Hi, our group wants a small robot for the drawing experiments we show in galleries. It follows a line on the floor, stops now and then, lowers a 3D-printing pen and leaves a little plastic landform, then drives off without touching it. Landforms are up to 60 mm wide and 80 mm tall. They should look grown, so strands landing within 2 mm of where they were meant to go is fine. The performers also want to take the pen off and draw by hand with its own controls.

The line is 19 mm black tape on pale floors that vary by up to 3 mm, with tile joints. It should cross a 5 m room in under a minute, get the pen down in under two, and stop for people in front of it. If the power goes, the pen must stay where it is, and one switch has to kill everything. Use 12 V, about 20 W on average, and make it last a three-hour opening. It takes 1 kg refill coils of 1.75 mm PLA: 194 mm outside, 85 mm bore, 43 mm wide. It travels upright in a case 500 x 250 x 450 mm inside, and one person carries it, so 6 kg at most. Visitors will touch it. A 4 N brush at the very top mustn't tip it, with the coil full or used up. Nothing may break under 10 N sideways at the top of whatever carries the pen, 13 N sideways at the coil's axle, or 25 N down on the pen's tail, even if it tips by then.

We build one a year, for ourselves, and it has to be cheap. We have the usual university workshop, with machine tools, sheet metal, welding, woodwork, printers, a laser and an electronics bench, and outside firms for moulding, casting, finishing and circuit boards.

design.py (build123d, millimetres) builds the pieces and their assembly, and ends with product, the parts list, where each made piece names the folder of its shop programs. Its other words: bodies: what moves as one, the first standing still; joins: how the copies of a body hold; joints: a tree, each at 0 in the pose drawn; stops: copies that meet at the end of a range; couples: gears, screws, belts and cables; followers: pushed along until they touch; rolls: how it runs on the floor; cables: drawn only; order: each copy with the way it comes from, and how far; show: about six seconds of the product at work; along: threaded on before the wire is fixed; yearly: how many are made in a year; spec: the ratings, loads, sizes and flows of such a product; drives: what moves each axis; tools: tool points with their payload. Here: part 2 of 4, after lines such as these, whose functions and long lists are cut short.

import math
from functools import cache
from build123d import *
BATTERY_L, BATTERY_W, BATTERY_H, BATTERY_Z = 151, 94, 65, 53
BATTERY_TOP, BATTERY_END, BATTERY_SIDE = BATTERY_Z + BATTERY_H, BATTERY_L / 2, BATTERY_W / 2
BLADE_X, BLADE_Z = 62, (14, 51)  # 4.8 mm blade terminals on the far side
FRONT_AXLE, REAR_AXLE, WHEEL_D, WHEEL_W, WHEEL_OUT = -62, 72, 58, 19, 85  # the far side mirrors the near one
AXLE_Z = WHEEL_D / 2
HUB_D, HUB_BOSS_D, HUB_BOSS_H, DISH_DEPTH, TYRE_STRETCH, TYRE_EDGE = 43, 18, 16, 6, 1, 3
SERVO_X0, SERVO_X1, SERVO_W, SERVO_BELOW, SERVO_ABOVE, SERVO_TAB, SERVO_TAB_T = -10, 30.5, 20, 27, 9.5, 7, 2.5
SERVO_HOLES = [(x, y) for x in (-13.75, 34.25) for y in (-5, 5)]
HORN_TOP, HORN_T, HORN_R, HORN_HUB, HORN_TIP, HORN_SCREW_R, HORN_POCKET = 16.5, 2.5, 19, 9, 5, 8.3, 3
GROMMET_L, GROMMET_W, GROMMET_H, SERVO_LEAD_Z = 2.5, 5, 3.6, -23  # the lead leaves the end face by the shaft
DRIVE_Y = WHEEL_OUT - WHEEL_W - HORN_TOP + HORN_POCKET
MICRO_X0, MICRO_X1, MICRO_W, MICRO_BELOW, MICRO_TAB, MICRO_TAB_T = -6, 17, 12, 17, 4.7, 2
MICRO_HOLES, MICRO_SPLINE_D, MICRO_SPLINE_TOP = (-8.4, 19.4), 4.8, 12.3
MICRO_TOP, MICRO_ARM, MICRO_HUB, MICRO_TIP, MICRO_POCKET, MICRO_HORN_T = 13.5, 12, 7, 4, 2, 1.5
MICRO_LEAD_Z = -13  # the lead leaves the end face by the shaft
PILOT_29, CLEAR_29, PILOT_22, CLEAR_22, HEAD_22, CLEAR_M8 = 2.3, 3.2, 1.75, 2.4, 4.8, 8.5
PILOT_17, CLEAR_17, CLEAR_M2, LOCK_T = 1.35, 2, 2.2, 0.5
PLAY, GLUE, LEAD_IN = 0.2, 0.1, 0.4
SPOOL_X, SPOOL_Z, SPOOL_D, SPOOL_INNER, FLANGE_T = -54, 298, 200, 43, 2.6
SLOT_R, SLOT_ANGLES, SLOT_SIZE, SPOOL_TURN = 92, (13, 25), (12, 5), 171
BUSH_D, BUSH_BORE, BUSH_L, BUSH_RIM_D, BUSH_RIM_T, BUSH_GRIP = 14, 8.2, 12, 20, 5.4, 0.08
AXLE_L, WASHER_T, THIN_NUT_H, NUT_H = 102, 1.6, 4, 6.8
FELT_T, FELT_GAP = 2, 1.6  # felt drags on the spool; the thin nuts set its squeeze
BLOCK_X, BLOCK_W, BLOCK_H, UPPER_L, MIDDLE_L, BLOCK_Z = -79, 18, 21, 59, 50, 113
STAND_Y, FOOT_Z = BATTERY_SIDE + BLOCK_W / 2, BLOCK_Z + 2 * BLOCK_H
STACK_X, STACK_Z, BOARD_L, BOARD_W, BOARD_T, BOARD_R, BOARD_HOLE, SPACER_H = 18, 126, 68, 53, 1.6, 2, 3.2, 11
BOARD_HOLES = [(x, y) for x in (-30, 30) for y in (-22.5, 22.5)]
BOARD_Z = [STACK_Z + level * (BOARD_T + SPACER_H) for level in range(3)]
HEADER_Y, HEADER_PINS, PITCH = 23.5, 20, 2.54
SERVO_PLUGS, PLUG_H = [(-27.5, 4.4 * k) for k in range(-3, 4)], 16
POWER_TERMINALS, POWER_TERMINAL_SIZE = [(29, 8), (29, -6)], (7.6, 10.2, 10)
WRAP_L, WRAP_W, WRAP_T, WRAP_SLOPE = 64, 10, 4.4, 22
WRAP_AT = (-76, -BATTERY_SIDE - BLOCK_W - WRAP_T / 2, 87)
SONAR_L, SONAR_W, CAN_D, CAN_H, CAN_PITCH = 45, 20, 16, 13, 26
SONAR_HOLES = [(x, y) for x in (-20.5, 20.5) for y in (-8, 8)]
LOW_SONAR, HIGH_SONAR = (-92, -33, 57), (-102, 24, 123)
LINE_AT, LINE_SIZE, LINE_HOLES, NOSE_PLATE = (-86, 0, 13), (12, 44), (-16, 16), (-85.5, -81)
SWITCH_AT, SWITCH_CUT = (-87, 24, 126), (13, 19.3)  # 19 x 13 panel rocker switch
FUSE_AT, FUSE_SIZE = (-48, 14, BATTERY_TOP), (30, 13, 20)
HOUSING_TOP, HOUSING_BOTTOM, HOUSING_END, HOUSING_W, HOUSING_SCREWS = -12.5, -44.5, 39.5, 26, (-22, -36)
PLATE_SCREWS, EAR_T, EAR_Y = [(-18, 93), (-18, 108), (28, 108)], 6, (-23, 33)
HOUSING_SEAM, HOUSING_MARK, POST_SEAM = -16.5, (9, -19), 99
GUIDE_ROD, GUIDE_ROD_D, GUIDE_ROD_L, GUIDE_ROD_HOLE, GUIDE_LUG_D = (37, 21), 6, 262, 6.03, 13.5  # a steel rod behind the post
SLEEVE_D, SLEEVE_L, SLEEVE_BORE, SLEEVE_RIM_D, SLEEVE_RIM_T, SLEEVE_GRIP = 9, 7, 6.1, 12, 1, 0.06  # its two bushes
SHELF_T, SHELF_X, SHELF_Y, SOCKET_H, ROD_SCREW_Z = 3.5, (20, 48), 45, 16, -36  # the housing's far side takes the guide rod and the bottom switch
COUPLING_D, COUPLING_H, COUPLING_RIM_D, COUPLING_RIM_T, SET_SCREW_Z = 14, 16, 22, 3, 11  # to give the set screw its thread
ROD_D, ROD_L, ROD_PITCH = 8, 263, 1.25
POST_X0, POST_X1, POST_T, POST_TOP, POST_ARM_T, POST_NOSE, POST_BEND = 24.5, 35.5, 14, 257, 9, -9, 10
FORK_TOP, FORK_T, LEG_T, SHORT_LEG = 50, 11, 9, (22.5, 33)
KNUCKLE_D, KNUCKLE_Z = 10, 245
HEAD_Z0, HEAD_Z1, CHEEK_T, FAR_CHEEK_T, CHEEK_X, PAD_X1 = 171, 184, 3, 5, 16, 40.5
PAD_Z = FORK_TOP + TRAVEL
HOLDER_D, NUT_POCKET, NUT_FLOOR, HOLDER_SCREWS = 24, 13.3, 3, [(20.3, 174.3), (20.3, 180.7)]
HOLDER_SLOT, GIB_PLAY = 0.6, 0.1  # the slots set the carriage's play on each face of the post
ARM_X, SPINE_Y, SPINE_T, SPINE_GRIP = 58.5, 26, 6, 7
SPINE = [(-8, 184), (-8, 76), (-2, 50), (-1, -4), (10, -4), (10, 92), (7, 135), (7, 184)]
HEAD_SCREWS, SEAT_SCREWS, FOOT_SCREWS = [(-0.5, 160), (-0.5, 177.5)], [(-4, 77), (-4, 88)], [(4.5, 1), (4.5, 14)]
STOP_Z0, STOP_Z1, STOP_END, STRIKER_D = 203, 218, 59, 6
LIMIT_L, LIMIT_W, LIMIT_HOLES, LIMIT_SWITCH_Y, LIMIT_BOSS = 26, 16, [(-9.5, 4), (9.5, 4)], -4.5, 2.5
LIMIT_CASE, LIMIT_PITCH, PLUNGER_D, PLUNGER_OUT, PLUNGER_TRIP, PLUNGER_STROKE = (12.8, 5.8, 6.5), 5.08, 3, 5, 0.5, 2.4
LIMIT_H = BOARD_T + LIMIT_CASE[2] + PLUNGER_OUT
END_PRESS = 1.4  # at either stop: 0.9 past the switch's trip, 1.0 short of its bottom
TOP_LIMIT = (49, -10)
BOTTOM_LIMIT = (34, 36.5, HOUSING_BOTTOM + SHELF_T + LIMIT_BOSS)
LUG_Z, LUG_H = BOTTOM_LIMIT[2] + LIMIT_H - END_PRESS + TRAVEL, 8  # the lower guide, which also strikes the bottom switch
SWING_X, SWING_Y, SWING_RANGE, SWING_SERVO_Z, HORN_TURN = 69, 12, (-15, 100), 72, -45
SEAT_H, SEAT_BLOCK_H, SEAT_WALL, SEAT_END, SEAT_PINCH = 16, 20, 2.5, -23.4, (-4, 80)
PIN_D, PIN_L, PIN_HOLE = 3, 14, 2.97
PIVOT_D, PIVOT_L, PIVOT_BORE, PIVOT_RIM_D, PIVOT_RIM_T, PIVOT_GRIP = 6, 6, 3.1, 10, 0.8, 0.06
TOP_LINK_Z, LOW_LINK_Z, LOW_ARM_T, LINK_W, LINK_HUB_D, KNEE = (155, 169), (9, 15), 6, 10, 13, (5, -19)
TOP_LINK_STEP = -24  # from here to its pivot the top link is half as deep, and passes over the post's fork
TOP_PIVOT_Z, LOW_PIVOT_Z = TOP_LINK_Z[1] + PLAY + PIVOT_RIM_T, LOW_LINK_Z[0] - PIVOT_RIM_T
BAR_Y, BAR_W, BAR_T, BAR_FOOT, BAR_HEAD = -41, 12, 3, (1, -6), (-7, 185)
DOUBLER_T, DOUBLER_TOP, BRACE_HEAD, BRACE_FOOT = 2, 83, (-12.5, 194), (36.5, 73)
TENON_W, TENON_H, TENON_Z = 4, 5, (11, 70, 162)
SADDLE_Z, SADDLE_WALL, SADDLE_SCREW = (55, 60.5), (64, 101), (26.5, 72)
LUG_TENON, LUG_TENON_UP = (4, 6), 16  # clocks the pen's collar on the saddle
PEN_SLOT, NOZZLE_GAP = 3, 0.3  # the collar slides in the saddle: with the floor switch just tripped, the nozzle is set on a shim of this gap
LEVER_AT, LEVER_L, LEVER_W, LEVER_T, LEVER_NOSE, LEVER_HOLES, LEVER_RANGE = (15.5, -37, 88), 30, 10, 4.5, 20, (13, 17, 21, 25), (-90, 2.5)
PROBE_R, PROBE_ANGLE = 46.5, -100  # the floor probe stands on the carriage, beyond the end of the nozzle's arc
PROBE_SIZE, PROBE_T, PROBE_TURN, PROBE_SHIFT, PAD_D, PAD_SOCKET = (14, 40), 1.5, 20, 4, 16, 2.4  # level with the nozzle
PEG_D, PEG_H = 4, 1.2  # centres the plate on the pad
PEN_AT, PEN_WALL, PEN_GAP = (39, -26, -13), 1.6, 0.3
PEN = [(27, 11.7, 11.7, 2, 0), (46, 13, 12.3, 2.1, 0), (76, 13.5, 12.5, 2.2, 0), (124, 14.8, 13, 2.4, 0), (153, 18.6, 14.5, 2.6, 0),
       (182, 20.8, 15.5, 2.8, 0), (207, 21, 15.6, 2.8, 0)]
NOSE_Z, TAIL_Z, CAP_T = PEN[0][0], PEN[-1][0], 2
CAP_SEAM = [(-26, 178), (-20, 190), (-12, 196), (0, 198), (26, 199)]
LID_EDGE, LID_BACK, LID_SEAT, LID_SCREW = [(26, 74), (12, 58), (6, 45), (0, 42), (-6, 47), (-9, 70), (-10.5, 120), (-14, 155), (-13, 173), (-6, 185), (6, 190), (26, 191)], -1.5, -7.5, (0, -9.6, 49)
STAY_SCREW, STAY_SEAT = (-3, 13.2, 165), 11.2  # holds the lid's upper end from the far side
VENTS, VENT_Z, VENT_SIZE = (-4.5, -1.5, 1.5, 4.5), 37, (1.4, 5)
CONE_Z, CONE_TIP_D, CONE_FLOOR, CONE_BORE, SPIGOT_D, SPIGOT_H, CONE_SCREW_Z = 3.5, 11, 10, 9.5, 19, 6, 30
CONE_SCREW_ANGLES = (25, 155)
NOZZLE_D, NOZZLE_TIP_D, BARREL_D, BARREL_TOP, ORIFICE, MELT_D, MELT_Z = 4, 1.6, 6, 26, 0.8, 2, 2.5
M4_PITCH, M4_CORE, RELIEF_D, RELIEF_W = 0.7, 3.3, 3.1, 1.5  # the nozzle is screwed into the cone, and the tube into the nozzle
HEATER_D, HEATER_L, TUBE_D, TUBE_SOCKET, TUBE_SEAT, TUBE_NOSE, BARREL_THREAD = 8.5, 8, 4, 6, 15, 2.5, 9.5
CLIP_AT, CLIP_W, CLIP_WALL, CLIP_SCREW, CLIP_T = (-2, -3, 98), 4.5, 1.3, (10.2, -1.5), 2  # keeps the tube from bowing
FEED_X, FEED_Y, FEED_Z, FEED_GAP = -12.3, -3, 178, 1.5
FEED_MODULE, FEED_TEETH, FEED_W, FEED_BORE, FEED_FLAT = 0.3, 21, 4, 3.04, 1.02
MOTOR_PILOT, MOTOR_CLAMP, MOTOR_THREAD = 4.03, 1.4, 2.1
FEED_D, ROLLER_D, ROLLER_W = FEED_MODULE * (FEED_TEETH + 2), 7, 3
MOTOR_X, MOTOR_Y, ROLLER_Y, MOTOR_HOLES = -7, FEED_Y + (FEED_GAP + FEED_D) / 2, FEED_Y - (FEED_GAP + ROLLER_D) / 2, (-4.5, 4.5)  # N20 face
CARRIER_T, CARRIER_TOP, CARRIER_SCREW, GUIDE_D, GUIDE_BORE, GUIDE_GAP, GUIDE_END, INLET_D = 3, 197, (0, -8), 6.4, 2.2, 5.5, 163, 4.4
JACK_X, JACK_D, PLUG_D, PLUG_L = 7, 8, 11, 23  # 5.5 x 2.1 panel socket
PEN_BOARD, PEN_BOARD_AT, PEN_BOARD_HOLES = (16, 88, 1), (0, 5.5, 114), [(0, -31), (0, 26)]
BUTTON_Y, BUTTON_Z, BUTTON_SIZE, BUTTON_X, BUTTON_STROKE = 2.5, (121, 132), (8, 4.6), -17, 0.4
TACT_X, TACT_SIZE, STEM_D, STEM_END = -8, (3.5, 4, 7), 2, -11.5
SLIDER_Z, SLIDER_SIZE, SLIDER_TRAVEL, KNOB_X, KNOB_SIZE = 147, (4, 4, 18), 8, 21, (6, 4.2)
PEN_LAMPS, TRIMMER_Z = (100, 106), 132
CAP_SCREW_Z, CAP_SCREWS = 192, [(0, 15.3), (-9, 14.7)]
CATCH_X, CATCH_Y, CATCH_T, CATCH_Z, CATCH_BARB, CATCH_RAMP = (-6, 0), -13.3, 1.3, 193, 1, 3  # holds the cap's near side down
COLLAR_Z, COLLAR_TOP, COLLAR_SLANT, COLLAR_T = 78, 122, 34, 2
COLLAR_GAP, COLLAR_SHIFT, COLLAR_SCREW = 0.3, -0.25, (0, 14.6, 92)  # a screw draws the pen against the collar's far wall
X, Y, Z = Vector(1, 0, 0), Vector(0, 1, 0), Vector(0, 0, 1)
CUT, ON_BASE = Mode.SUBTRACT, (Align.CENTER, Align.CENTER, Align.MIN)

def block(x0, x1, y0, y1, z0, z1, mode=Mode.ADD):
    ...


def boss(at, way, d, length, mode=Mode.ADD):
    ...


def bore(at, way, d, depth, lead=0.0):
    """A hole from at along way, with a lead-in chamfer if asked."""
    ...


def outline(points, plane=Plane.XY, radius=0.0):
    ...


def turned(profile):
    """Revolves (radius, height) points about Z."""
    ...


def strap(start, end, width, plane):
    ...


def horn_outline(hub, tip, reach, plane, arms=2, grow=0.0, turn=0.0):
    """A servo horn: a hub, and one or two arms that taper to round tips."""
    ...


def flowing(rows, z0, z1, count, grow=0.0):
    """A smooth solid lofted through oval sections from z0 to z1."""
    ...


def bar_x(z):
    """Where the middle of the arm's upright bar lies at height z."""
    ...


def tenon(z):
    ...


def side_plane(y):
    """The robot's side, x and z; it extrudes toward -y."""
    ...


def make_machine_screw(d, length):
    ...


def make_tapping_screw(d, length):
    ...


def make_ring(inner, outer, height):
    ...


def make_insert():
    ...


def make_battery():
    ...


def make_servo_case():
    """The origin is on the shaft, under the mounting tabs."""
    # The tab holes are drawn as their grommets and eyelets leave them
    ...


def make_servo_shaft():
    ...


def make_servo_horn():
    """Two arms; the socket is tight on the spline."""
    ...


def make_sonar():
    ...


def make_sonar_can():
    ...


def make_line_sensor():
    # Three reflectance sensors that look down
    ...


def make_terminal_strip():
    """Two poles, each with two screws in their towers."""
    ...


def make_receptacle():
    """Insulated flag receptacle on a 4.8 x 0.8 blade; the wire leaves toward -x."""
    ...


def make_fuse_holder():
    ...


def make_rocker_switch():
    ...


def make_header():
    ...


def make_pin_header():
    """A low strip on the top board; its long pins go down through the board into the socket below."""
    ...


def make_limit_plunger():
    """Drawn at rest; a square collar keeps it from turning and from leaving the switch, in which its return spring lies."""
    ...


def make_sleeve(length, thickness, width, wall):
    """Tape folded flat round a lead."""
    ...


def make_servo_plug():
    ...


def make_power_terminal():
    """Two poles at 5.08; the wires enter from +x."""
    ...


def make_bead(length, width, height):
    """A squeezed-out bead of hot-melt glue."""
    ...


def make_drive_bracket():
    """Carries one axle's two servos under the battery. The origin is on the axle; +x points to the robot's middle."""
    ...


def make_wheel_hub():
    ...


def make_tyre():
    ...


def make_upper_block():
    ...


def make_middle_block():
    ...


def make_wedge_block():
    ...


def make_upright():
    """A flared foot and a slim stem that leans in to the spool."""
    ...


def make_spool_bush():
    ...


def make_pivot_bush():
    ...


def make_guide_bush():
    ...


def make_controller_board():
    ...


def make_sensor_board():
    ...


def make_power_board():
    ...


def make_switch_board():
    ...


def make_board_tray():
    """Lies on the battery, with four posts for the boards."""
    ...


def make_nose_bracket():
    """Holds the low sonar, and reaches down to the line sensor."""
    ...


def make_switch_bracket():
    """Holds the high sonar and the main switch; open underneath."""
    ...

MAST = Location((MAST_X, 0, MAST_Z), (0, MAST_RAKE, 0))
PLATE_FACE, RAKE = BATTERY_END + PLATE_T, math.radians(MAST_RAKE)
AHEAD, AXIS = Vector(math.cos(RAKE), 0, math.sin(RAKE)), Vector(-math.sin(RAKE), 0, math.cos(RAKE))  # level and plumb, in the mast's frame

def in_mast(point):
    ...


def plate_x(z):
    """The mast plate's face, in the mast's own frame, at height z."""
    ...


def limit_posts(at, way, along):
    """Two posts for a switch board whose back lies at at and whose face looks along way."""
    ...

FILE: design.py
def make_lift_housing():
    """Takes the lift servo, the post and the guide rod; two ears are screwed to the mast plate from outside."""
    bottom, top, (x, y), floor = HOUSING_BOTTOM, HOUSING_TOP, GUIDE_ROD, HOUSING_TOP - SERVO_BELOW - 1
    side = [(plate_x(bottom), bottom), (HOUSING_END, bottom), (HOUSING_END, top), (plate_x(top), top)]
    ear, slot = EAR_T / math.cos(RAKE), GROMMET_W / 2 + PLAY
    ears = [(plate_x(bottom), bottom), (plate_x(bottom) + ear, bottom), (plate_x(top) + ear, top), (plate_x(top), top)]
    with BuildPart() as housing:
        extrude(outline(side, side_plane(HOUSING_W / 2)), HOUSING_W, dir=-Y)
        extrude(outline(ears, side_plane(EAR_Y[1])), EAR_Y[1] - EAR_Y[0], dir=-Y)
        block(*SHELF_X, HOUSING_W / 2, SHELF_Y, bottom, bottom + SHELF_T)
        boss((x, y, bottom), Z, GUIDE_LUG_D, SOCKET_H)
        block(SHELF_X[0] + 6, HOUSING_END, HOUSING_W / 2, y, bottom, bottom + SOCKET_H)
        block(x, x + 9, y - 3.5, y + 3.5, bottom, ROD_SCREW_Z + 4)
        limit_posts(BOTTOM_LIMIT, Z, X)
        block(SERVO_X0 - PLAY, SERVO_X1 + PLAY, -SERVO_W / 2 - PLAY, SERVO_W / 2 + PLAY, floor, top, CUT)
        block(SERVO_X0 - GROMMET_L - 0.5, SERVO_X0, -slot, slot, bottom, top, CUT)  # the grommet slides down this slot, and the lead leaves underneath
        block(plate_x(top), SERVO_X0 + 4, -slot, slot, bottom, top + SERVO_LEAD_Z + GROMMET_H, CUT)
        bore((x, y, bottom + SOCKET_H), -Z, GUIDE_ROD_HOLE, SOCKET_H, LEAD_IN)
        bore((x, y, ROD_SCREW_Z), X, PILOT_22, 9)
        for x, y in SERVO_HOLES:
            bore((x, y, top), -Z, PILOT_29, 8.5)
        for z in HOUSING_SCREWS:
            bore((HOUSING_END, 0, z), -X, PILOT_29, 10)
        for y, z in PLATE_SCREWS:
            bore(in_mast((PLATE_FACE - 1, y, z)), AHEAD, CLEAR_29, EAR_T + 2)
        block(SERVO_X0, HOUSING_END, -HOUSING_W / 2, 0.3 - HOUSING_W / 2, HOUSING_SEAM, HOUSING_SEAM + 0.6, CUT)  # a seam and a round mark on the near face
        bore((HOUSING_MARK[0], -HOUSING_W / 2, HOUSING_MARK[1]), Y, 3, 0.3)
    return housing.part


COUPLING = [(ROD_D / 2, 0), (COUPLING_RIM_D / 2, 0), (COUPLING_RIM_D / 2, COUPLING_RIM_T), (COUPLING_D / 2, COUPLING_RIM_T),
            (COUPLING_D / 2, COUPLING_H - LEAD_IN), (COUPLING_D / 2 - LEAD_IN, COUPLING_H), (ROD_D / 2, COUPLING_H)]


def make_coupling():
    """Two M2 screws hold it on the lift servo's horn; it takes the M8 rod, which an M3 set screw locks."""
    with BuildPart() as coupling:
        turned(COUPLING)
        with Locations(*[(side * HORN_SCREW_R, 0, COUPLING_RIM_T) for side in (-1, 1)]):
            Hole(1)
        bore((0, 0, SET_SCREW_Z), Y, 3, COUPLING_D)
    return coupling.part


def make_post():
    """Keeps the carriage from turning: a forked foot, a straight run, and an arm that holds the rod's top."""
    stand, leg, crotch, under = HOUSING_TOP + SERVO_ABOVE, HOUSING_END + LEG_T, FORK_TOP - FORK_T, POST_TOP - POST_ARM_T
    side = [(SHORT_LEG[0], stand), (SHORT_LEG[1], stand), (SHORT_LEG[1], crotch), (HOUSING_END, crotch), (HOUSING_END, HOUSING_BOTTOM), (leg - 2, HOUSING_BOTTOM),
            (leg, HOUSING_BOTTOM + 4), (leg, FORK_TOP), (POST_X1, FORK_TOP), (POST_X1, POST_TOP), (POST_NOSE, POST_TOP), (POST_NOSE, under), (POST_X0, under), (POST_X0, FORK_TOP), (SHORT_LEG[0], FORK_TOP - 4)]
    with BuildPart() as post:
        with BuildSketch(side_plane(POST_T / 2)) as shape:
            Polygon(*side, align=None)
            for corner, radius in (((POST_X1, POST_TOP), POST_BEND), ((leg, FORK_TOP), 4), ((POST_X0, under), 2), ((POST_NOSE, POST_TOP), 2), ((POST_NOSE, under), 2)):
                fillet(shape.vertices().sort_by_distance(corner)[0], radius)
        extrude(amount=POST_T, dir=-Y)
        boss(((POST_X0 + POST_X1) / 2, -POST_T / 2, KNUCKLE_Z), -Y, KNUCKLE_D, 0.6)
        bore((0, 0, POST_TOP), -Z, CLEAR_M8, POST_ARM_T, LEAD_IN)
        for z in HOUSING_SCREWS:
            bore((leg, 0, z), -X, CLEAR_29, LEG_T)
        block(POST_X0, POST_X1, -POST_T / 2, 0.2 - POST_T / 2, POST_SEAM, POST_SEAM + 0.8, CUT)
    return post.part


def make_stop_block():
    """Glued round the post: its striker trips the top switch, its far leg stops the carriage, and its eye holds the guide rod."""
    half, x, y = POST_T / 2 + GLUE, TOP_LIMIT[0], TOP_LIMIT[1] + LIMIT_SWITCH_Y
    tripped = HEAD_Z1 + LIMIT_BOSS + LIMIT_H - END_PRESS
    plan = [(POST_X0, -half), (POST_X0, -half - 5), (POST_X1 + 2, -half - 5), (POST_X1 + 2, y - 3.5), (STOP_END, y - 3.5), (STOP_END, y + 6.5), (PAD_X1, y + 6.5),
            (PAD_X1, half + CHEEK_T), (POST_X0, half + CHEEK_T), (POST_X0, half), (POST_X1, half), (POST_X1, -half)]
    with BuildPart() as stop:
        extrude(outline(plan, Plane.XY.offset(STOP_Z0)), STOP_Z1 - STOP_Z0, dir=Z)
        block(PAD_X1, STOP_END, y + 1, y + 2, STOP_Z1 - 1, STOP_Z1, CUT)
        block(POST_X0, POST_X1, half, half + CHEEK_T, HEAD_Z1, STOP_Z0)
        boss((x, y, tripped), Z, STRIKER_D, STOP_Z0 - tripped)
        block(GUIDE_ROD[0] - 6, PAD_X1, half + CHEEK_T, GUIDE_ROD[1], STOP_Z0, STOP_Z1)
        boss((*GUIDE_ROD, STOP_Z0), Z, GUIDE_LUG_D, STOP_Z1 - STOP_Z0)
        bore((*GUIDE_ROD, STOP_Z0), Z, GUIDE_ROD_HOLE, STOP_Z1 - STOP_Z0, LEAD_IN)
    return stop.part


# ---------------------------------------------------------------- carriage
# Two bushes, 93 apart, run on the guide rod; the post's two wide faces keep the carriage from turning about it.
SLIDE_Y, NUT_Z = POST_T / 2 + PLAY, HEAD_Z0 + NUT_FLOOR + PLAY
PLUMB = Plane(origin=(SWING_X - ARM_X, SWING_Y, 0), x_dir=AHEAD, z_dir=AXIS)


def plumb(x, y, z):
    """A point measured from the swing axis, in the arm's leaning frame."""
    return PLUMB.from_local_coords((x, y, z))


def plumb_block(x0, x1, y0, y1, z0, z1, mode=Mode.ADD):
    extrude(outline([(x0, y0), (x1, y0), (x1, y1), (x0, y1)], PLUMB.offset(z0)), z1 - z0, dir=AXIS, mode=mode)


PROBE_Z = PLUMB.to_local_coords(Vector(PEN_AT)).Z - NOZZLE_GAP - PLUNGER_TRIP
PROBE_WAY = AHEAD.rotate(Axis((0, 0, 0), AXIS), PROBE_ANGLE)
FLOOR_BOARD_Z = LOW_PIVOT_Z - LOW_ARM_T - LIMIT_BOSS
FLOOR_LIMIT = Plane(origin=plumb(0, 0, FLOOR_BOARD_Z) + PROBE_WAY * (PROBE_R + LIMIT_SWITCH_Y), x_dir=AXIS.cross(-PROBE_WAY), z_dir=-AXIS)


def make_nut_holder():
    """Takes the lift's nut between a floor and a roof, and closes the carriage round the post."""
    tail = POST_X0 - GIB_PLAY
    with BuildPart() as holder:
        with BuildSketch(Plane.XY.offset(HEAD_Z0)) as plan:
            Circle(HOLDER_D / 2)
            with Locations((0, PLAY / 2)):
                Rectangle(tail, 2 * SLIDE_Y - PLAY, align=(Align.MIN, Align.CENTER))
            fillet(plan.vertices().filter_by(lambda v: 1 < v.X < HOLDER_D / 2), 4)
        extrude(amount=HEAD_Z1 - HEAD_Z0)
        with BuildSketch(Plane.XY.offset(NUT_Z - PLAY)):  # M8 nut, 13 across flats, slid in from the far side
            RegularPolygon(NUT_POCKET / 2, 6, major_radius=False, rotation=30)
            Rectangle(NUT_POCKET, HOLDER_D, align=(Align.CENTER, Align.MIN))
        extrude(amount=NUT_H + PLAY, mode=CUT)
        bore((0, 0, HEAD_Z1), -Z, ROD_D + 1, HEAD_Z1 - HEAD_Z0, LEAD_IN)
        for x, z in HOLDER_SCREWS:
            bore((x, SLIDE_Y, z), -Y, PILOT_29, 9.5)
    return holder.part


TOP_PIVOT = plumb(0, 0, TOP_PIVOT_Z) + X * ARM_X


def make_carriage_head():
    """Runs on guide rod and post, and carries the upper pivot, the spine and the top switch."""
    web, near, far, x1, screw = POST_X1 + GIB_PLAY, SLIDE_Y + CHEEK_T, SLIDE_Y + FAR_CHEEK_T, ARM_X + 6.5, ARM_X + HEAD_SCREWS[0][0]
    plan = [(CHEEK_X, -SLIDE_Y), (CHEEK_X, -near), (x1 - 3.5, -near), (x1, -6), (x1, SPINE_Y), (GUIDE_ROD[0], SPINE_Y), (GUIDE_ROD[0] - 6, far), (CHEEK_X, far), (CHEEK_X, SLIDE_Y), (web, SLIDE_Y), (web, -SLIDE_Y)]
    pad = [(web, -3), (PAD_X1, -1), (PAD_X1, far), (web, far)]
    with BuildPart() as head:
        extrude(outline(plan, Plane.XY.offset(HEAD_Z0)), HEAD_Z1 - HEAD_Z0, dir=Z)
        extrude(outline(pad, Plane.XY.offset(PAD_Z)), HEAD_Z0 - PAD_Z, dir=Z)  # the lower stop
        block(screw - 7, screw + 3.5, SPINE_Y - SPINE_GRIP, SPINE_Y, HEAD_SCREWS[0][1] - 4, HEAD_Z0)
        boss((*GUIDE_ROD, HEAD_Z0), Z, GUIDE_LUG_D, HEAD_Z1 - HEAD_Z0)
        boss(TOP_PIVOT, AXIS, PIVOT_RIM_D + 1, 4)
        limit_posts((*TOP_LIMIT, HEAD_Z1 + LIMIT_BOSS), Z, X)
        bore(TOP_PIVOT, AXIS, PIVOT_D, HEAD_Z1 - HEAD_Z0 + 4, LEAD_IN)
        bore((*GUIDE_ROD, HEAD_Z1), -Z, SLEEVE_D, HEAD_Z1 - HEAD_Z0, LEAD_IN)
        for x, z in HEAD_SCREWS:
            bore((ARM_X + x, SPINE_Y, z), -Y, PILOT_29, SPINE_GRIP + 1)
        for x, z in HOLDER_SCREWS:
            extrude(strap((x - HOLDER_SLOT / 2, z), (x + HOLDER_SLOT / 2, z), CLEAR_29, side_plane(far)), FAR_CHEEK_T, dir=-Y, mode=CUT)
    return head.part


def make_spine():
    with BuildPart() as spine:
        with BuildSketch():
            Polygon(*SPINE, align=None)
            with Locations(*HEAD_SCREWS, *SEAT_SCREWS, *FOOT_SCREWS):
                Circle(CLEAR_29 / 2, mode=CUT)
        extrude(amount=SPINE_T, dir=Z)
    return spine.part


LOW_GUIDE = (GUIDE_ROD[0] - ARM_X, GUIDE_ROD[1])


def make_servo_seat():
    """Holds the swing servo, shaft down, in line with the pivots; the servo slides in from the open side. Its lug is the carriage's lower guide."""
    half, near, far, back, z = MICRO_W / 2 + PLAY, -MICRO_X1 - PLAY, -MICRO_X0 + PLAY, SPINE_Y - SWING_Y, SWING_SERVO_Z
    plan = [(-half - SEAT_WALL, SEAT_END), (4, SEAT_END), (4, near), (-half, near), (-half, far), (-half - SEAT_WALL, far)]
    striker = (BOTTOM_LIMIT[0] - ARM_X, BOTTOM_LIMIT[1] + LIMIT_SWITCH_Y)
    with BuildPart() as seat:
        extrude(outline(plan, PLUMB.offset(z)), SEAT_H, dir=AXIS)
        plumb_block(-10.5, 5, far, back, z, z + SEAT_BLOCK_H)
        boss((*LOW_GUIDE, LUG_Z), Z, GUIDE_LUG_D, LUG_H)
        block(LOW_GUIDE[0], -5, LOW_GUIDE[1] - 5, SPINE_Y, LUG_Z, LUG_Z + LUG_H)
        extrude(strap(LOW_GUIDE, striker, STRIKER_D + 1, Plane.XY.offset(LUG_Z)), LUG_H / 2, dir=Z)
        plumb_block(-2.5, 6, far, far + 5.5, z - MICRO_LEAD_Z - 2, z + SEAT_BLOCK_H, CUT)  # way for the lead
        bore((*LOW_GUIDE, LUG_Z + LUG_H), -Z, SLEEVE_D, LUG_H, LEAD_IN)
        for y in MICRO_HOLES:
            bore(plumb(0, -y, z), AXIS, PILOT_22, 5.5)
        bore(plumb(SEAT_PINCH[0], SEAT_END, SEAT_PINCH[1]), Y, PILOT_22, near - SEAT_END)
        for x, z in SEAT_SCREWS:
            bore((x, SPINE_Y, z), -Y, PILOT_29, back - far)
    return seat.part


def make_pivot_arm():
    """The spine's foot, which carries the lower pivot and reaches on to the floor switch."""
    x, level, back = FOOT_SCREWS[0][0], PLUMB.offset(LOW_PIVOT_Z - LOW_ARM_T), SPINE_Y - SWING_Y
    left, middle, right = (tuple(level.to_local_coords(FLOOR_LIMIT.from_local_coords((x, y, 0))))[:2] for x, y in (LIMIT_HOLES[0], (0, LIMIT_HOLES[0][1]), LIMIT_HOLES[1]))
    with BuildPart() as arm:
        with BuildSketch(level):
            Circle(LINK_HUB_D / 2)
            Polygon((5, 0), (0, back), (-10, back), (-10, 4), (-5, -1), align=None)
        extrude(amount=LOW_ARM_T)
        extrude(strap((0, 0), middle, LINK_W, level), LOW_ARM_T, dir=AXIS)
        extrude(strap(left, right, 6, level), LOW_ARM_T, dir=AXIS)
        block(x - 5, x + 5, SPINE_Y - SPINE_GRIP, SPINE_Y, FOOT_SCREWS[0][1] - 5, FOOT_SCREWS[1][1] + 4)
        limit_posts(FLOOR_LIMIT.origin, FLOOR_LIMIT.z_dir, FLOOR_LIMIT.x_dir)
        bore(plumb(0, 0, LOW_PIVOT_Z), -AXIS, PIVOT_D, LOW_ARM_T, LEAD_IN)
        for x, z in FOOT_SCREWS:
            bore((x, SPINE_Y, z), -Y, PILOT_29, SPINE_GRIP + 1)
    return arm.part


# ---------------------------------------------------------------- arm
HORN_WAY = X.rotate(Axis.Z, HORN_TURN)


def link_end(z):
    """Where a link meets the bar at height z, measured from the swing axis."""
    return PLUMB.to_local_coords(Vector(bar_x(z), BAR_Y, z))


def swing_link(z0, z1, tenon_z, knee=None):
    """From the swing axis to its tenon in the bar; a knee takes it round the post's leg."""
    level, end = PLUMB.offset(z0), link_end(tenon_z)
    boss(plumb(0, 0, z0), AXIS, LINK_HUB_D, z1 - z0)
    if knee:
        extrude(strap((0, 0), knee, LINK_W, level), z1 - z0, dir=AXIS)
    extrude(strap(knee or (0, 0), (end.X, end.Y + 7), LINK_W - 0.4, level), z1 - z0, dir=AXIS)
    plumb_block(end.X - LINK_W / 2, end.X + LINK_W / 2, end.Y, end.Y + 7, z0, z1)
    tenon(tenon_z)


def make_top_link():
    (z0, z1), end = TOP_LINK_Z, link_end(TENON_Z[2])
    with BuildPart() as link:
        swing_link(z0, z1, TENON_Z[2])
        plumb_block(-LINK_W, LINK_W, TOP_LINK_STEP, LINK_W, z0, z1 - PIN_L / 2, CUT)
        for share in (0.6, 0.75, 0.9):
            bore(plumb(end.X * share - LINK_W / 2, (end.Y + 7) * share, z0), AXIS, 1.6, z1 - z0)
        bore(plumb(0, 0, z1), -AXIS, PIN_HOLE, z1 - z0)
    return link.part


def make_low_link():
    """Runs on the lower pivot, whose flange carries the arm's weight."""
    z0, z1 = LOW_LINK_Z
    with BuildPart() as link:
        swing_link(z0, z1, TENON_Z[0], KNEE)
        bore(plumb(0, 0, z1), -AXIS, PIN_HOLE, z1 - z0)
    return link.part


def make_saddle():
    """Ties bar, feed servo, brace and pen together. The swing servo's horn lies in its pocket, held by one screw at the tip, so that servo and horn lift out as one."""
    (z0, z1), (low, high), end = SADDLE_Z, SADDLE_WALL, bar_x(TENON_Z[1])
    (x, y, z), (screw_x, screw_z) = LEVER_AT, SADDLE_SCREW
    front, half, tip = BAR_Y - BAR_T, MICRO_W / 2 + PLAY, tuple(HORN_WAY * MICRO_ARM)[:2]
    with BuildPart() as saddle:
        swing_link(z0, z1, TENON_Z[1], KNEE)
        extrude(strap((0, 0), tip, MICRO_TIP + 3.4, PLUMB.offset(z0)), z1 - z0, dir=AXIS)
        block(end - LINK_W / 2, x - half - 2, BAR_Y, BAR_Y + 7, z0 + 1, high - 6)
        block(x - half - 2.4, x + half + 1.6, front, y, low, high)
        block(x + half, x + 18, front, BAR_Y, low + 2, high - 6)
        block(x - half, x + half, front, y, z - MICRO_X1 - PLAY, z - MICRO_X0 + PLAY, CUT)
        for hole in MICRO_HOLES:
            bore((x, y, z - hole), -Y, PILOT_22, 5.5)
        extrude(strap((screw_x, screw_z - PEN_SLOT / 2), (screw_x, screw_z + PEN_SLOT / 2), CLEAR_22, side_plane(BAR_Y)), BAR_T, dir=-Y, mode=CUT)
        with Locations((screw_x, front + BAR_T / 2, screw_z + LUG_TENON_UP)):
            Box(LUG_TENON[0] + PLAY, BAR_T, LUG_TENON[1] + PEN_SLOT, mode=CUT)
        extrude(horn_outline(MICRO_HUB, MICRO_TIP, MICRO_ARM, PLUMB.offset(z1), 1, PLAY, HORN_TURN), MICRO_POCKET, dir=-AXIS, mode=CUT)
        bore(plumb(0, 0, z0), AXIS, 5.6, z1 - z0)  # clears the horn's own screw and washer
        bore(plumb(*tip, z0), AXIS, PILOT_17, z1 - z0)
    return saddle.part


def make_feed_lever():
    """Lies over the feed servo's horn; its nose presses the pen's button."""
    reach = PEN_AT[0] + BUTTON_X - LEVER_AT[0] - 0.5
    with BuildPart() as lever:
        with BuildSketch():
            with Locations((LEVER_L / 2 - LEVER_W / 4, 0)):
                SlotOverall(LEVER_L + LEVER_W / 2, LEVER_W)
            Circle(LEVER_W / 2 + 0.6)
            with Locations((LEVER_NOSE, reach - 3)):
                Circle(3)
            with Locations(*[(x, 0) for x in LEVER_HOLES]):
                Circle(1, mode=CUT)
            Circle(CLEAR_22 / 2, mode=CUT)
        extrude(amount=LEVER_T)
        extrude(horn_outline(MICRO_HUB, MICRO_TIP, MICRO_ARM, Plane.XY, 1, GLUE), MICRO_POCKET, dir=Z, mode=CUT)
    return lever.part


def bar_outline(top):
    return [(bar_x(z) + side * BAR_W / 2, z) for side, z in ((-1, BAR_FOOT[1]), (1, BAR_FOOT[1]), (1, top), (-1, top))]


def make_bar():
    with BuildPart() as bar:
        with BuildSketch():
            Polygon(*bar_outline(BAR_HEAD[1]), align=None)
            with Locations(*[(bar_x(z), z) for z in TENON_Z]):
                Rectangle(TENON_W + PLAY, TENON_H + PLAY, mode=CUT)
        extrude(amount=BAR_T)
    return bar.part


def make_doubler():
    with BuildPart() as doubler:
        with BuildSketch():
            Polygon(*bar_outline(DOUBLER_TOP), align=None)
        extrude(amount=DOUBLER_T)
    return doubler.part


def make_brace():
    with BuildPart() as brace:
        with BuildSketch():
            RectangleRounded(math.dist(BRACE_HEAD, BRACE_FOOT), BAR_W, 0.5, align=(Align.MIN, Align.CENTER))
        extrude(amount=BAR_T)
    return brace.part


def make_probe_plate():
    with BuildPart() as plate:
        with BuildSketch():
            with Locations((0, -PROBE_SHIFT)):
                RectangleRounded(*PROBE_SIZE, 1)
            Circle(PEG_D / 2 + GLUE, mode=CUT)
        extrude(amount=PROBE_T)
    return plate.part


PAD_H = FLOOR_BOARD_Z - LIMIT_H + PAD_SOCKET - PROBE_Z - PROBE_T


def make_probe_pad():
    r = PAD_D / 2 - 1.5
    with BuildPart() as pad:
        turned([(0, -PEG_H), (PEG_D / 2, -PEG_H), (PEG_D / 2, 0), (r, 0), (r + 0.4, 0.2 * PAD_H), (r - 1, 0.5 * PAD_H), (r, 0.8 * PAD_H), (r - 0.6, PAD_H), (0, PAD_H)])
        bore((0, 0, PAD_H), -Z, PLUNGER_D + GLUE, PAD_SOCKET)
    return pad.part


# ---------------------------------------------------------------- pen
@cache
def pen_skin(grow):
    """The pen's outer form, or the same form grown or shrunk; it runs past both ends."""
    return flowing(PEN, NOSE_Z - 2, TAIL_Z + 2, 16, grow)


@cache
def cap_zone(lift=0.0):
    """All that lies above the tail cap's seam."""
    seam = [(x, z + lift) for x, z in CAP_SEAM]
    with BuildPart() as zone:
        with BuildSketch(side_plane(30)):
            with BuildLine():
                Spline(*seam)
                Polyline(seam[-1], (seam[-1][0], TAIL_Z + 5), (seam[0][0], TAIL_Z + 5), seam[0])
            make_face()
        extrude(amount=60, dir=-Y)
    return zone.part


@cache
def lid_zone(gap=0.0):
    """All that lies in front of the lid's opening."""
    edge = Edge.make_spline([Vector(x, z) for x, z in LID_EDGE])
    spots = [edge.position_at(k / 60) + edge.tangent_at(k / 60).rotate(Axis.Z, -90) * gap for k in range(61)]
    with BuildPart() as zone:
        with BuildSketch(side_plane(LID_BACK - gap)):
            with BuildLine():
                Spline(*spots)
                Line(spots[-1], spots[0])
            make_face()
        extrude(amount=25, dir=-Y)
    return zone.part


PEN_BOARD_SCREWS = [(PEN_BOARD_AT[0] + x, PEN_BOARD_AT[2] + z) for x, z in PEN_BOARD_HOLES]
CONE_SCREW_R, CONE_SCREW_WAYS = PEN[0][2] - 0.3, [X.rotate(Axis.Z, angle) for angle in CONE_SCREW_ANGLES]

def make_pen_body():
    with BuildPart() as inside:  # ring for the nose cone, pillar for the lid's screw, posts for the board, bosses for the screws of collar, lid stay and tube clip
        boss((0, 0, NOSE_Z), Z, 22, SPIGOT_H)
        extrude(strap((-1.2, LID_SCREW[2]), (1.2, LID_SCREW[2]), 7, side_plane(LID_SEAT)), 20, dir=Y)
        for x, z in PEN_BOARD_SCREWS:
            boss((x, PEN_BOARD_AT[1], z), Y, 5, 10)
        boss(COLLAR_SCREW, -Y, 5.5, 8)
        boss((STAY_SCREW[0], STAY_SEAT, STAY_SCREW[2]), Y, 7.5, 6)
        block(PEN_BOARD[0] / 2 + 0.3, 16, CLIP_SCREW[1] + CLIP_T, 12, CLIP_AT[2] - 2.5, CLIP_AT[2] + 2.5)
        add(pen_skin(-PEN_WALL / 3), mode=Mode.INTERSECT)
    with BuildPart() as body:
        add(pen_skin(0))
        add(pen_skin(-PEN_WALL), mode=CUT)
        block(-30, 30, -30, 30, 0, NOSE_Z, CUT)
        add(cap_zone(), mode=CUT)
        add(lid_zone(), mode=CUT)
        add(inside.part)
        bore((0, 0, NOSE_Z), Z, SPIGOT_D + PLAY, SPIGOT_H, LEAD_IN)
        bore((0, 0, LID_SCREW[2] - 5), Z, TUBE_D + 0.6, 10)
        bore((0, LID_SEAT, LID_SCREW[2]), Y, PILOT_22, 6)
        for x, z in PEN_BOARD_SCREWS:
            bore((x, PEN_BOARD_AT[1], z), Y, PILOT_22, 6)
        bore(COLLAR_SCREW, -Y, PILOT_22, 7.2)
        bore(STAY_SCREW, -Y, CLEAR_22, 3)
        bore(STAY_SCREW, Y, HEAD_22, 3)
        bore((*CLIP_SCREW, CLIP_AT[2]), Y, PILOT_17, 7)
        for way in CONE_SCREW_WAYS:
            bore(way * (SPIGOT_D / 2 - 1) + Z * CONE_SCREW_Z, way, CLEAR_22, 5)
            bore(way * CONE_SCREW_R + Z * CONE_SCREW_Z, way, HEAD_22, 3)
        with BuildSketch(Plane.XZ):  # vents round the hot end
            with Locations(*[(x, VENT_Z) for x in VENTS]):
                SlotOverall(VENT_SIZE[1], VENT_SIZE[0], rotation=90)
        extrude(amount=20, both=True, mode=CUT)
        with BuildSketch(Plane.YZ):  # windows of the two buttons
            with Locations(*[(BUTTON_Y, z) for z in BUTTON_Z]):
                SlotOverall(BUTTON_SIZE[0] + 3 * PLAY, BUTTON_SIZE[1] + 3 * PLAY, rotation=90)
        extrude(amount=-25, mode=CUT)
        with BuildSketch(Plane.YZ):  # slot of the speed slider
            with Locations((BUTTON_Y, SLIDER_Z)):
                RectangleRounded(KNOB_SIZE[1] + 3 * PLAY, KNOB_SIZE[0] + SLIDER_TRAVEL + 3 * PLAY, 1)
        extrude(amount=25, mode=CUT)
        for z in (*PEN_LAMPS, TRIMMER_Z):  # two lamps and the temperature trimmer
            bore((0, PEN_BOARD_AT[1] + 2, z), Y, 2.6, 10)
        for x, y in CAP_SCREWS:
            bore((x, 5, CAP_SCREW_Z), Y, CLEAR_22, 15)
            bore((x, y, CAP_SCREW_Z), Y, HEAD_22, 3)
        block(CATCH_X[0] - 0.5, CATCH_X[1] + 0.5, CATCH_Y - CATCH_BARB - PLAY, CATCH_Y, CATCH_Z - CATCH_RAMP - 0.5, CATCH_Z + 0.05, CUT)
    return body.part


def make_pen_lid():
    (x, y, z), stay = LID_SCREW, (STAY_SCREW[0], STAY_SEAT, STAY_SCREW[2])
    with BuildPart() as pillar:
        boss((x, LID_SEAT, z), -Y, 7.5, 8)
        boss(stay, -Y, 5.5, 30)
        add(pen_skin(-PEN_WALL / 3), mode=Mode.INTERSECT)
    with BuildPart() as lid:
        add(pen_skin(0))
        add(pen_skin(-PEN_WALL), mode=CUT)
        add(lid_zone(PEN_GAP), mode=Mode.INTERSECT)
        add(pillar.part)
        bore((x, LID_SEAT, z), -Y, CLEAR_22, 8)
        bore(LID_SCREW, -Y, HEAD_22, 5)
        bore(stay, -Y, PILOT_22, 6)
    return lid.part


def make_pen_cap():
    """The tail: filament inlet and supply jack; the feed unit hangs from it."""
    roof, tip = TAIL_Z - CAP_T, CATCH_Z - CATCH_RAMP
    catch = [(CATCH_Y + CATCH_T, roof + 0.5), (CATCH_Y, roof + 0.5), (CATCH_Y, CATCH_Z), (CATCH_Y - CATCH_BARB, CATCH_Z), (CATCH_Y - CATCH_BARB, CATCH_Z - 0.8), (CATCH_Y, tip), (CATCH_Y + CATCH_T, tip)]
    with BuildPart() as room:
        add(pen_skin(-PEN_WALL))
        block(-30, 30, -30, 30, roof, TAIL_Z + 5, CUT)
    with BuildPart() as tongues:  # reach down into the body; the far one takes its two screws
        block(-13, 7, 8, 20, CAP_SCREW_Z - 3.5, roof + 0.5)
        block(4, 10, -20, -11, CAP_SCREW_Z + 1, roof + 0.5)
        add(pen_skin(-PEN_WALL - GLUE), mode=Mode.INTERSECT)
    with BuildPart() as cap:
        add(pen_skin(0))
        add(cap_zone(0.05), mode=Mode.INTERSECT)
        block(-30, 30, -30, 30, TAIL_Z, TAIL_Z + 5, CUT)
        add(room.part, mode=CUT)
        add(tongues.part)
        boss((*CARRIER_SCREW, CARRIER_TOP), Z, 5.4, roof - CARRIER_TOP + 0.5)
        bore((*CARRIER_SCREW, CARRIER_TOP), Z, PILOT_22, 6)
        extrude(outline(catch, Plane.YZ.offset(CATCH_X[0])), CATCH_X[1] - CATCH_X[0], dir=X)
        for x, _ in CAP_SCREWS:
            bore((x, 8, CAP_SCREW_Z), Y, PILOT_22, 7)
        bore((FEED_X, FEED_Y, TAIL_Z), -Z, INLET_D + PLAY, CAP_T)
        bore((JACK_X, 0, TAIL_Z), -Z, JACK_D + PLAY, CAP_T)
    return cap.part


def make_feed_carrier():
    """Holds gearmotor and pinch roller, and guides the filament to them and on into the tube."""
    wall, roof = MOTOR_X - CARRIER_T, TAIL_Z - CAP_T
    with BuildPart() as carrier:
        extrude(outline([(ROLLER_Y - 3, FEED_Z - 4), (FEED_Y - 3, GUIDE_END), (FEED_Y + 3, GUIDE_END), (MOTOR_Y + 5, FEED_Z - 8), (MOTOR_Y + 5, FEED_Z + 8), (FEED_Y + 3, CARRIER_TOP),
                         (ROLLER_Y - 3, CARRIER_TOP)], Plane.YZ.offset(wall)), CARRIER_T, dir=X)
        boss((FEED_X, FEED_Y, GUIDE_END), Z, GUIDE_D, FEED_Z - GUIDE_GAP - GUIDE_END)
        boss((FEED_X, FEED_Y, FEED_Z + GUIDE_GAP), Z, GUIDE_D, roof - FEED_Z - GUIDE_GAP)
        boss((FEED_X, FEED_Y, roof), Z, INLET_D, CAP_T)
        block(MOTOR_X, CARRIER_SCREW[0] + 2.8, ROLLER_Y - 3, CARRIER_SCREW[1] + 2.8, CARRIER_TOP - 2, CARRIER_TOP)
        boss((MOTOR_X, ROLLER_Y, FEED_Z), X, 5.8, 3)
        boss((wall, ROLLER_Y, FEED_Z), -X, 4.4, wall - FEED_X - ROLLER_W / 2)
        bore((FEED_X, FEED_Y, TAIL_Z), -Z, GUIDE_BORE, TAIL_Z - FEED_Z, LEAD_IN)
        bore((FEED_X, FEED_Y, FEED_Z - GUIDE_GAP), -Z, GUIDE_BORE, 8, 0.8)
        bore((FEED_X, FEED_Y, GUIDE_END), Z, TUBE_D + GLUE, TUBE_SOCKET)
        bore((MOTOR_X, MOTOR_Y, FEED_Z), -X, MOTOR_PILOT, CARRIER_T)
        bore((MOTOR_X + 3, ROLLER_Y, FEED_Z), -X, PIN_HOLE, 7)
        for z in MOTOR_HOLES:
            bore((MOTOR_X, MOTOR_Y, FEED_Z + z), -X, 1.8, CARRIER_T)
            bore((MOTOR_X - MOTOR_CLAMP, MOTOR_Y, FEED_Z + z), -X, 3.5, 8)
        bore((*CARRIER_SCREW, CARRIER_TOP), -Z, CLEAR_22, 2)
    return carrier.part


def make_tube_clip():
    """An eye round the guide tube, half way along it, on an arm that is screwed to the pen's body."""
    (x, y, z), (screw_x, screw_y) = CLIP_AT, CLIP_SCREW
    with BuildPart() as clip:
        with BuildSketch(Plane.XY.offset(z - CLIP_W / 2)):
            Polygon((x, y + 1.5), (x, y - 1.5), (screw_x - 3, screw_y), (screw_x + 1.8, screw_y), (screw_x + 1.8, screw_y + CLIP_T), (screw_x - 3, screw_y + CLIP_T), align=None)
            with Locations((x, y)):
                Circle(TUBE_D / 2 + GLUE + CLIP_WALL)
        extrude(amount=CLIP_W)
        bore((x, y, z + CLIP_W / 2), -Z, TUBE_D + PLAY, CLIP_W, LEAD_IN)
        bore((screw_x, screw_y, z), Y, CLEAR_17, CLIP_T)
    return clip.part


def make_feed_wheel():
    """Fine involute teeth that bite the filament; the bore's flat takes the torque of the gearmotor's 3 mm D shaft."""
    pitch_r, pressure = FEED_MODULE * FEED_TEETH / 2, math.radians(20)
    base, root = pitch_r * math.cos(pressure), pitch_r - 1.25 * FEED_MODULE
    involute = lambda angle: math.tan(angle) - angle
    half = lambda r: math.pi / 2 / FEED_TEETH + involute(pressure) - involute(math.acos(min(base / r, 1)))
    at = lambda r, side: (r * math.cos(half(r)), side * r * math.sin(half(r)))
    with BuildSketch() as tooth:
        with BuildLine():
            for side in (-1, 1):
                Line(at(root - 0.1, side), at(base, side))
                ThreePointArc(at(base, side), at(pitch_r, side), at(FEED_D / 2, side))
            Line(at(FEED_D / 2, -1), at(FEED_D / 2, 1))
            Line(at(root - 0.1, -1), at(root - 0.1, 1))
        make_face()
    with BuildPart() as wheel:
        with BuildSketch():
            Circle(root)
            with PolarLocations(0, FEED_TEETH):
                add(tooth.sketch)
            Circle(FEED_BORE / 2, mode=CUT)
            with Locations((0, FEED_FLAT)):
                Rectangle(FEED_BORE, FEED_BORE / 2 - FEED_FLAT + 0.2, align=(Align.CENTER, Align.MIN))
        extrude(amount=FEED_W)
    return wheel.part


NOSE_CONE = [(NOZZLE_D / 2, CONE_Z), (CONE_TIP_D / 2 - 1, CONE_Z), (CONE_TIP_D / 2 + 0.4, CONE_Z + 1.5), (9.2, 15), (PEN[0][1], NOSE_Z), (SPIGOT_D / 2, NOSE_Z),
             (SPIGOT_D / 2, NOSE_Z + SPIGOT_H - LEAD_IN), (SPIGOT_D / 2 - LEAD_IN, NOSE_Z + SPIGOT_H), (CONE_BORE / 2, NOSE_Z + SPIGOT_H), (CONE_BORE / 2, CONE_FLOOR), (NOZZLE_D / 2, CONE_FLOOR)]
NOZZLE = [(ORIFICE / 2, 0), (NOZZLE_TIP_D / 2, 0), (NOZZLE_D / 2, CONE_Z), (NOZZLE_D / 2, CONE_FLOOR - RELIEF_W), (RELIEF_D / 2, CONE_FLOOR - RELIEF_W), (RELIEF_D / 2, CONE_FLOOR),
          (BARREL_D / 2, CONE_FLOOR), (BARREL_D / 2, BARREL_TOP), (TUBE_D / 2, BARREL_TOP), (TUBE_D / 2, BARREL_TOP - BARREL_THREAD), (M4_CORE / 2, BARREL_TOP - BARREL_THREAD),
          (M4_CORE / 2, TUBE_SEAT), (MELT_D / 2, TUBE_SEAT), (MELT_D / 2, MELT_Z + 0.36), (ORIFICE / 2, MELT_Z)]


def make_nose_cone():
    with BuildPart() as cone:
        turned(NOSE_CONE)
        for way in CONE_SCREW_WAYS:
            bore((0, 0, CONE_SCREW_Z), way, PILOT_22, SPIGOT_D)
    return cone.part


def make_nozzle():
    with BuildPart() as nozzle:
        turned(NOZZLE)
    return nozzle.part


def make_pen_button():
    """The origin is at its outer face; it sits on the switch's stem."""
    length = STEM_END + 2 - BUTTON_X
    with BuildPart() as button:
        with BuildSketch(Plane.YZ):
            SlotOverall(*BUTTON_SIZE, rotation=90)
        extrude(amount=length)
        fillet(button.faces().sort_by(Axis.X)[0].edges(), 0.6)
        bore((length, 0, 0), -X, STEM_D + GLUE, 2)
    return button.part


def make_slider_knob():
    length = KNOB_X + TACT_X - 1
    with BuildPart() as knob:
        with BuildSketch(Plane.YZ):
            RectangleRounded(KNOB_SIZE[1], KNOB_SIZE[0], 0.8)
        extrude(amount=-length)
        fillet(knob.faces().sort_by(Axis.X)[-1].edges(), 0.6)
        block(-length, 3 - length, -0.85, 0.85, -2.05, 2.05, CUT)
    return knob.part


def make_pen_collar():
    """Slid up the pen's taper and screwed to it; its lug is screwed to the saddle."""
    face, x, z = BAR_Y - PEN_AT[1], SADDLE_SCREW[0] - PEN_AT[0], SADDLE_SCREW[1] - PEN_AT[2]
    with BuildPart() as collar:
        add(Pos(0, COLLAR_SHIFT) * flowing(PEN, COLLAR_Z, COLLAR_TOP + 16, 6, COLLAR_T))
        block(x - 3, x + 7, face, face + 9, z - 6, z + 22)
        with Locations((x, face - BAR_T / 2 + 2 * PLAY, z + LUG_TENON_UP)):
            Box(LUG_TENON[0], BAR_T, LUG_TENON[1])
        boss(COLLAR_SCREW, -Y, 6, 3)
        add(Pos(0, COLLAR_SHIFT) * pen_skin(COLLAR_GAP), mode=CUT)
        with Locations(Location((0, 0, COLLAR_TOP), (0, -COLLAR_SLANT, 0))):
            Box(80, 80, 40, align=ON_BASE, mode=CUT)
        bore((x, face, z), Y, PILOT_22, 7.2)
        bore(COLLAR_SCREW, -Y, CLEAR_22, 3)
        block(-4, 4, 5, 20, PEN_LAMPS[0] - 3, PEN_LAMPS[1] + 3, CUT)  # window for the lamps
    return collar.part


# ---------------------------------------------------------------- places
def facing(at, way, x_dir=None):
    """A place whose z points along way."""
    return Location(Plane(origin=at, x_dir=x_dir, z_dir=way))


ARM = MAST * Pos(ARM_X, 0, 0)
SWING = ARM * Location(PLUMB)
PEN_PLACE = ARM * Pos(PEN_AT)
UP, OUT = (MAST * Pos(Z)).position - MAST.position, (MAST * Pos(X)).position - MAST.position
AXLES = [Location((FRONT_AXLE, 0, AXLE_Z)), Location((REAR_AXLE, 0, AXLE_Z), (0, 0, 180))]
DRIVES = [facing((x, side * DRIVE_Y, AXLE_Z), side * Y, way) for x, way in ((FRONT_AXLE, X), (REAR_AXLE, -X)) for side in (-1, 1)]
WHEELS = [drive * Pos(0, 0, HORN_TOP - HORN_POCKET) for drive in DRIVES]
SPOOL_SIDES = [facing((SPOOL_X, 0, SPOOL_Z), side * Y, -side * X) for side in (-1, 1)]
FLANGES = [place * Location((0, 0, SPOOL_INNER / 2), (0, 0, SPOOL_TURN)) for place in SPOOL_SIDES]
NUT_Y = SPOOL_INNER / 2 + BUSH_RIM_T + FELT_GAP
SONARS = [facing(at, -X, -Y) for at in (LOW_SONAR, HIGH_SONAR)]
LINE_PLACE = facing(LINE_AT, -Z, X)
# The terminal strips have no fastening: each hangs on the four wires that it clamps.
TERMINALS = [Location((-89, -58, 94), (155, -35, 0)) * Rot(0, 0, 180), Location((-7, -62, 123), (90, 0, 48)), Location((46, -42, 147), (20, -15, 55))]
WRAP = Location(WRAP_AT, (0, -WRAP_SLOPE, 0))
LIFT_SERVO = MAST * Pos(0, 0, HOUSING_TOP)
COUPLING_PLACE = LIFT_SERVO * Pos(0, 0, HORN_TOP)
SWING_SERVO, SWING_HORN = (SWING * facing((0, 0, SWING_SERVO_Z), -Z, way) for way in (-Y, HORN_WAY))
FEED_SERVO, FEED_HORN = ARM * facing(LEVER_AT, Y, -Z), ARM * facing(LEVER_AT, Y, Z)
COUPLING_SEATS = [COUPLING_PLACE * facing((side * HORN_SCREW_R, 0, -HORN_T), -Z) for side in (-1, 1)]
HORN_SEATS = [SWING_HORN * Pos(0, 0, MICRO_TOP), FEED_HORN * Pos(0, 0, MICRO_TOP - MICRO_POCKET + LEVER_T)]
LIMITS = [MAST * Pos(*TOP_LIMIT, HEAD_Z1 + LIMIT_BOSS), ARM * Location(FLOOR_LIMIT), MAST * Pos(BOTTOM_LIMIT)]
LIMIT_SWITCHES = [place * Pos(0, LIMIT_SWITCH_Y, BOARD_T) for place in LIMITS]
PROBE = SWING * Rot(0, 0, PROBE_ANGLE) * Location((PROBE_R, 0, PROBE_Z), (0, 0, PROBE_TURN - PROBE_ANGLE))
MOTOR = PEN_PLACE * facing((MOTOR_X, MOTOR_Y, FEED_Z), -X, Z)
ROLLER = PEN_PLACE * facing((FEED_X - ROLLER_W / 2, ROLLER_Y, FEED_Z), X)
PEN_BOARD_PLACE = PEN_PLACE * facing(PEN_BOARD_AT, -Y, X)
TACTS = [PEN_PLACE * Pos(TACT_X, BUTTON_Y, z) for z in BUTTON_Z]
SLIDER = PEN_PLACE * Pos(-TACT_X, BUTTON_Y, SLIDER_Z)
BRACE_WAY = Vector(BRACE_FOOT[0] - BRACE_HEAD[0], 0, BRACE_FOOT[1] - BRACE_HEAD[1])

if __name__ == "__main__":
    drive_bracket, wheel_hub, tyre, upright, spool_bush = make_drive_bracket(), make_wheel_hub(), make_tyre(), make_upright(), make_spool_bush()
    wedge_block, middle_block, upper_block, pivot_bush, switch_board = make_wedge_block(), make_middle_block(), make_upper_block(), make_pivot_bush(), make_switch_board()
    sonar, sonar_can, terminal_strip, header, insert, pen_button, plunger = make_sonar(), make_sonar_can(), make_terminal_strip(), make_header(), make_insert(), make_pen_button(), make_limit_plunger()
    guide_bush, servo_screw, frame_screw = make_guide_bush(), make_tapping_screw(2.9, 9.5), make_tapping_screw(2.9, 13)
    sensor_screw, small_screw, long_screw = make_tapping_screw(1.7, 6), make_tapping_screw(2.2, 6.5), make_tapping_screw(2.2, 9.5)
    assembly = Compound(children=[
        Pos(0, 0, BATTERY_Z) * make_battery(),  # Battery-1
        *[place * drive_bracket for place in AXLES],  # Drive bracket
        *[place * make_servo_case() for place in DRIVES],  # Wheel servo
        *[place * make_servo_shaft() for place in DRIVES],  # Wheel servo shaft
        *[place * make_servo_horn() for place in (*DRIVES, LIFT_SERVO)],  # Servo horn
        *[place * Pos(x, y, SERVO_TAB_T) * servo_screw for place in (*DRIVES, LIFT_SERVO) for x, y in SERVO_HOLES],  # Servo screw
        *[place * wheel_hub for place in WHEELS],  # Wheel hub
        *[place * tyre for place in WHEELS],  # Tyre
        *[place * Pos(0, 0, HUB_BOSS_H) * make_ring(3.2, 12, 1) for place in WHEELS],  # Wheel washer
        *[place * Pos(0, 0, HUB_BOSS_H + 1) * make_ring(3.2, 7, LOCK_T) for place in WHEELS],  # Lock washer
        *[place * Pos(0, 0, HUB_BOSS_H + 1 + LOCK_T) * make_machine_screw(3, 20) for place in WHEELS],  # Wheel screw
        make_nose_bracket(),  # Nose bracket-1
        make_switch_bracket(),  # Switch bracket-1
        *[place * sonar for place in SONARS],  # Sonar
        *[place * Pos(side * CAN_PITCH / 2, 0, BOARD_T) * sonar_can for place in SONARS for side in (-1, 1)],  # Sonar can
        LINE_PLACE * make_line_sensor(),  # Line sensor-1
        *[place * Pos(x, y, BOARD_T) * sensor_screw for place in SONARS for x, y in SONAR_HOLES],  # Sensor screw
        *[LINE_PLACE * Pos(0, y, BOARD_T) * sensor_screw for y in LINE_HOLES],  # Sensor screw
        facing(SWITCH_AT, Z, Y) * make_rocker_switch(),  # Main switch-1
        facing((SWITCH_AT[0] - 1, 7, SWITCH_AT[2]), Z, X) * make_bead(13, 10, 9),  # Sonar glue bead-1
        *[Pos(BLADE_X, BATTERY_SIDE, BATTERY_Z + z) * make_receptacle() for z in BLADE_Z],  # Blade receptacle
        Pos(FUSE_AT) * make_fuse_holder(),  # Fuse holder-1
        *[place * terminal_strip for place in TERMINALS],  # Terminal strip
        WRAP * make_sleeve(WRAP_L, WRAP_T, WRAP_W, 0.8),  # Harness wrap-1
        Pos(STACK_X, 0, BATTERY_TOP) * make_board_tray(),  # Board tray-1
        *[Pos(STACK_X + x, y, STACK_Z) * insert for x, y in BOARD_HOLES],  # Insert
        Pos(STACK_X, 0, BOARD_Z[0]) * make_controller_board(),  # Controller board-1
        Pos(STACK_X, 0, BOARD_Z[1]) * make_sensor_board(),  # Sensor board-1
        Pos(STACK_X, 0, BOARD_Z[2]) * make_power_board(),  # Power board-1
        *[Pos(STACK_X, side * HEADER_Y, z + BOARD_T) * header for z in BOARD_Z for side in (1, -1) if z < BOARD_Z[2] or side > 0],  # Stacking header
        Pos(STACK_X, -HEADER_Y, BOARD_Z[2] + BOARD_T) * make_pin_header(),  # Pin header-1
        *[Pos(STACK_X + x, y, z + BOARD_T) * make_ring(3.2, 6, SPACER_H) for z in BOARD_Z[:2] for x, y in BOARD_HOLES],  # Spacer
        *[Pos(STACK_X + x, y, BOARD_Z[2] + BOARD_T) * make_machine_screw(3, 30) for x, y in BOARD_HOLES],  # Stack screw
        *[Pos(STACK_X + x, y, BOARD_Z[2] + BOARD_T) * make_servo_plug() for x, y in SERVO_PLUGS],  # Servo plug
        *[Pos(STACK_X + x, y, BOARD_Z[2] + BOARD_T) * make_power_terminal() for x, y in POWER_TERMINALS],  # Power terminal
        *[Pos(BLOCK_X, side * STAND_Y, BLOCK_Z) * wedge_block for side in (-1, 1)],  # Wedge block
        *[Pos(BLOCK_X, side * STAND_Y, BLOCK_Z) * middle_block for side in (-1, 1)],  # Middle block
        *[Pos(BLOCK_X, side * STAND_Y, BLOCK_Z + BLOCK_H) * upper_block for side in (-1, 1)],  # Upper block
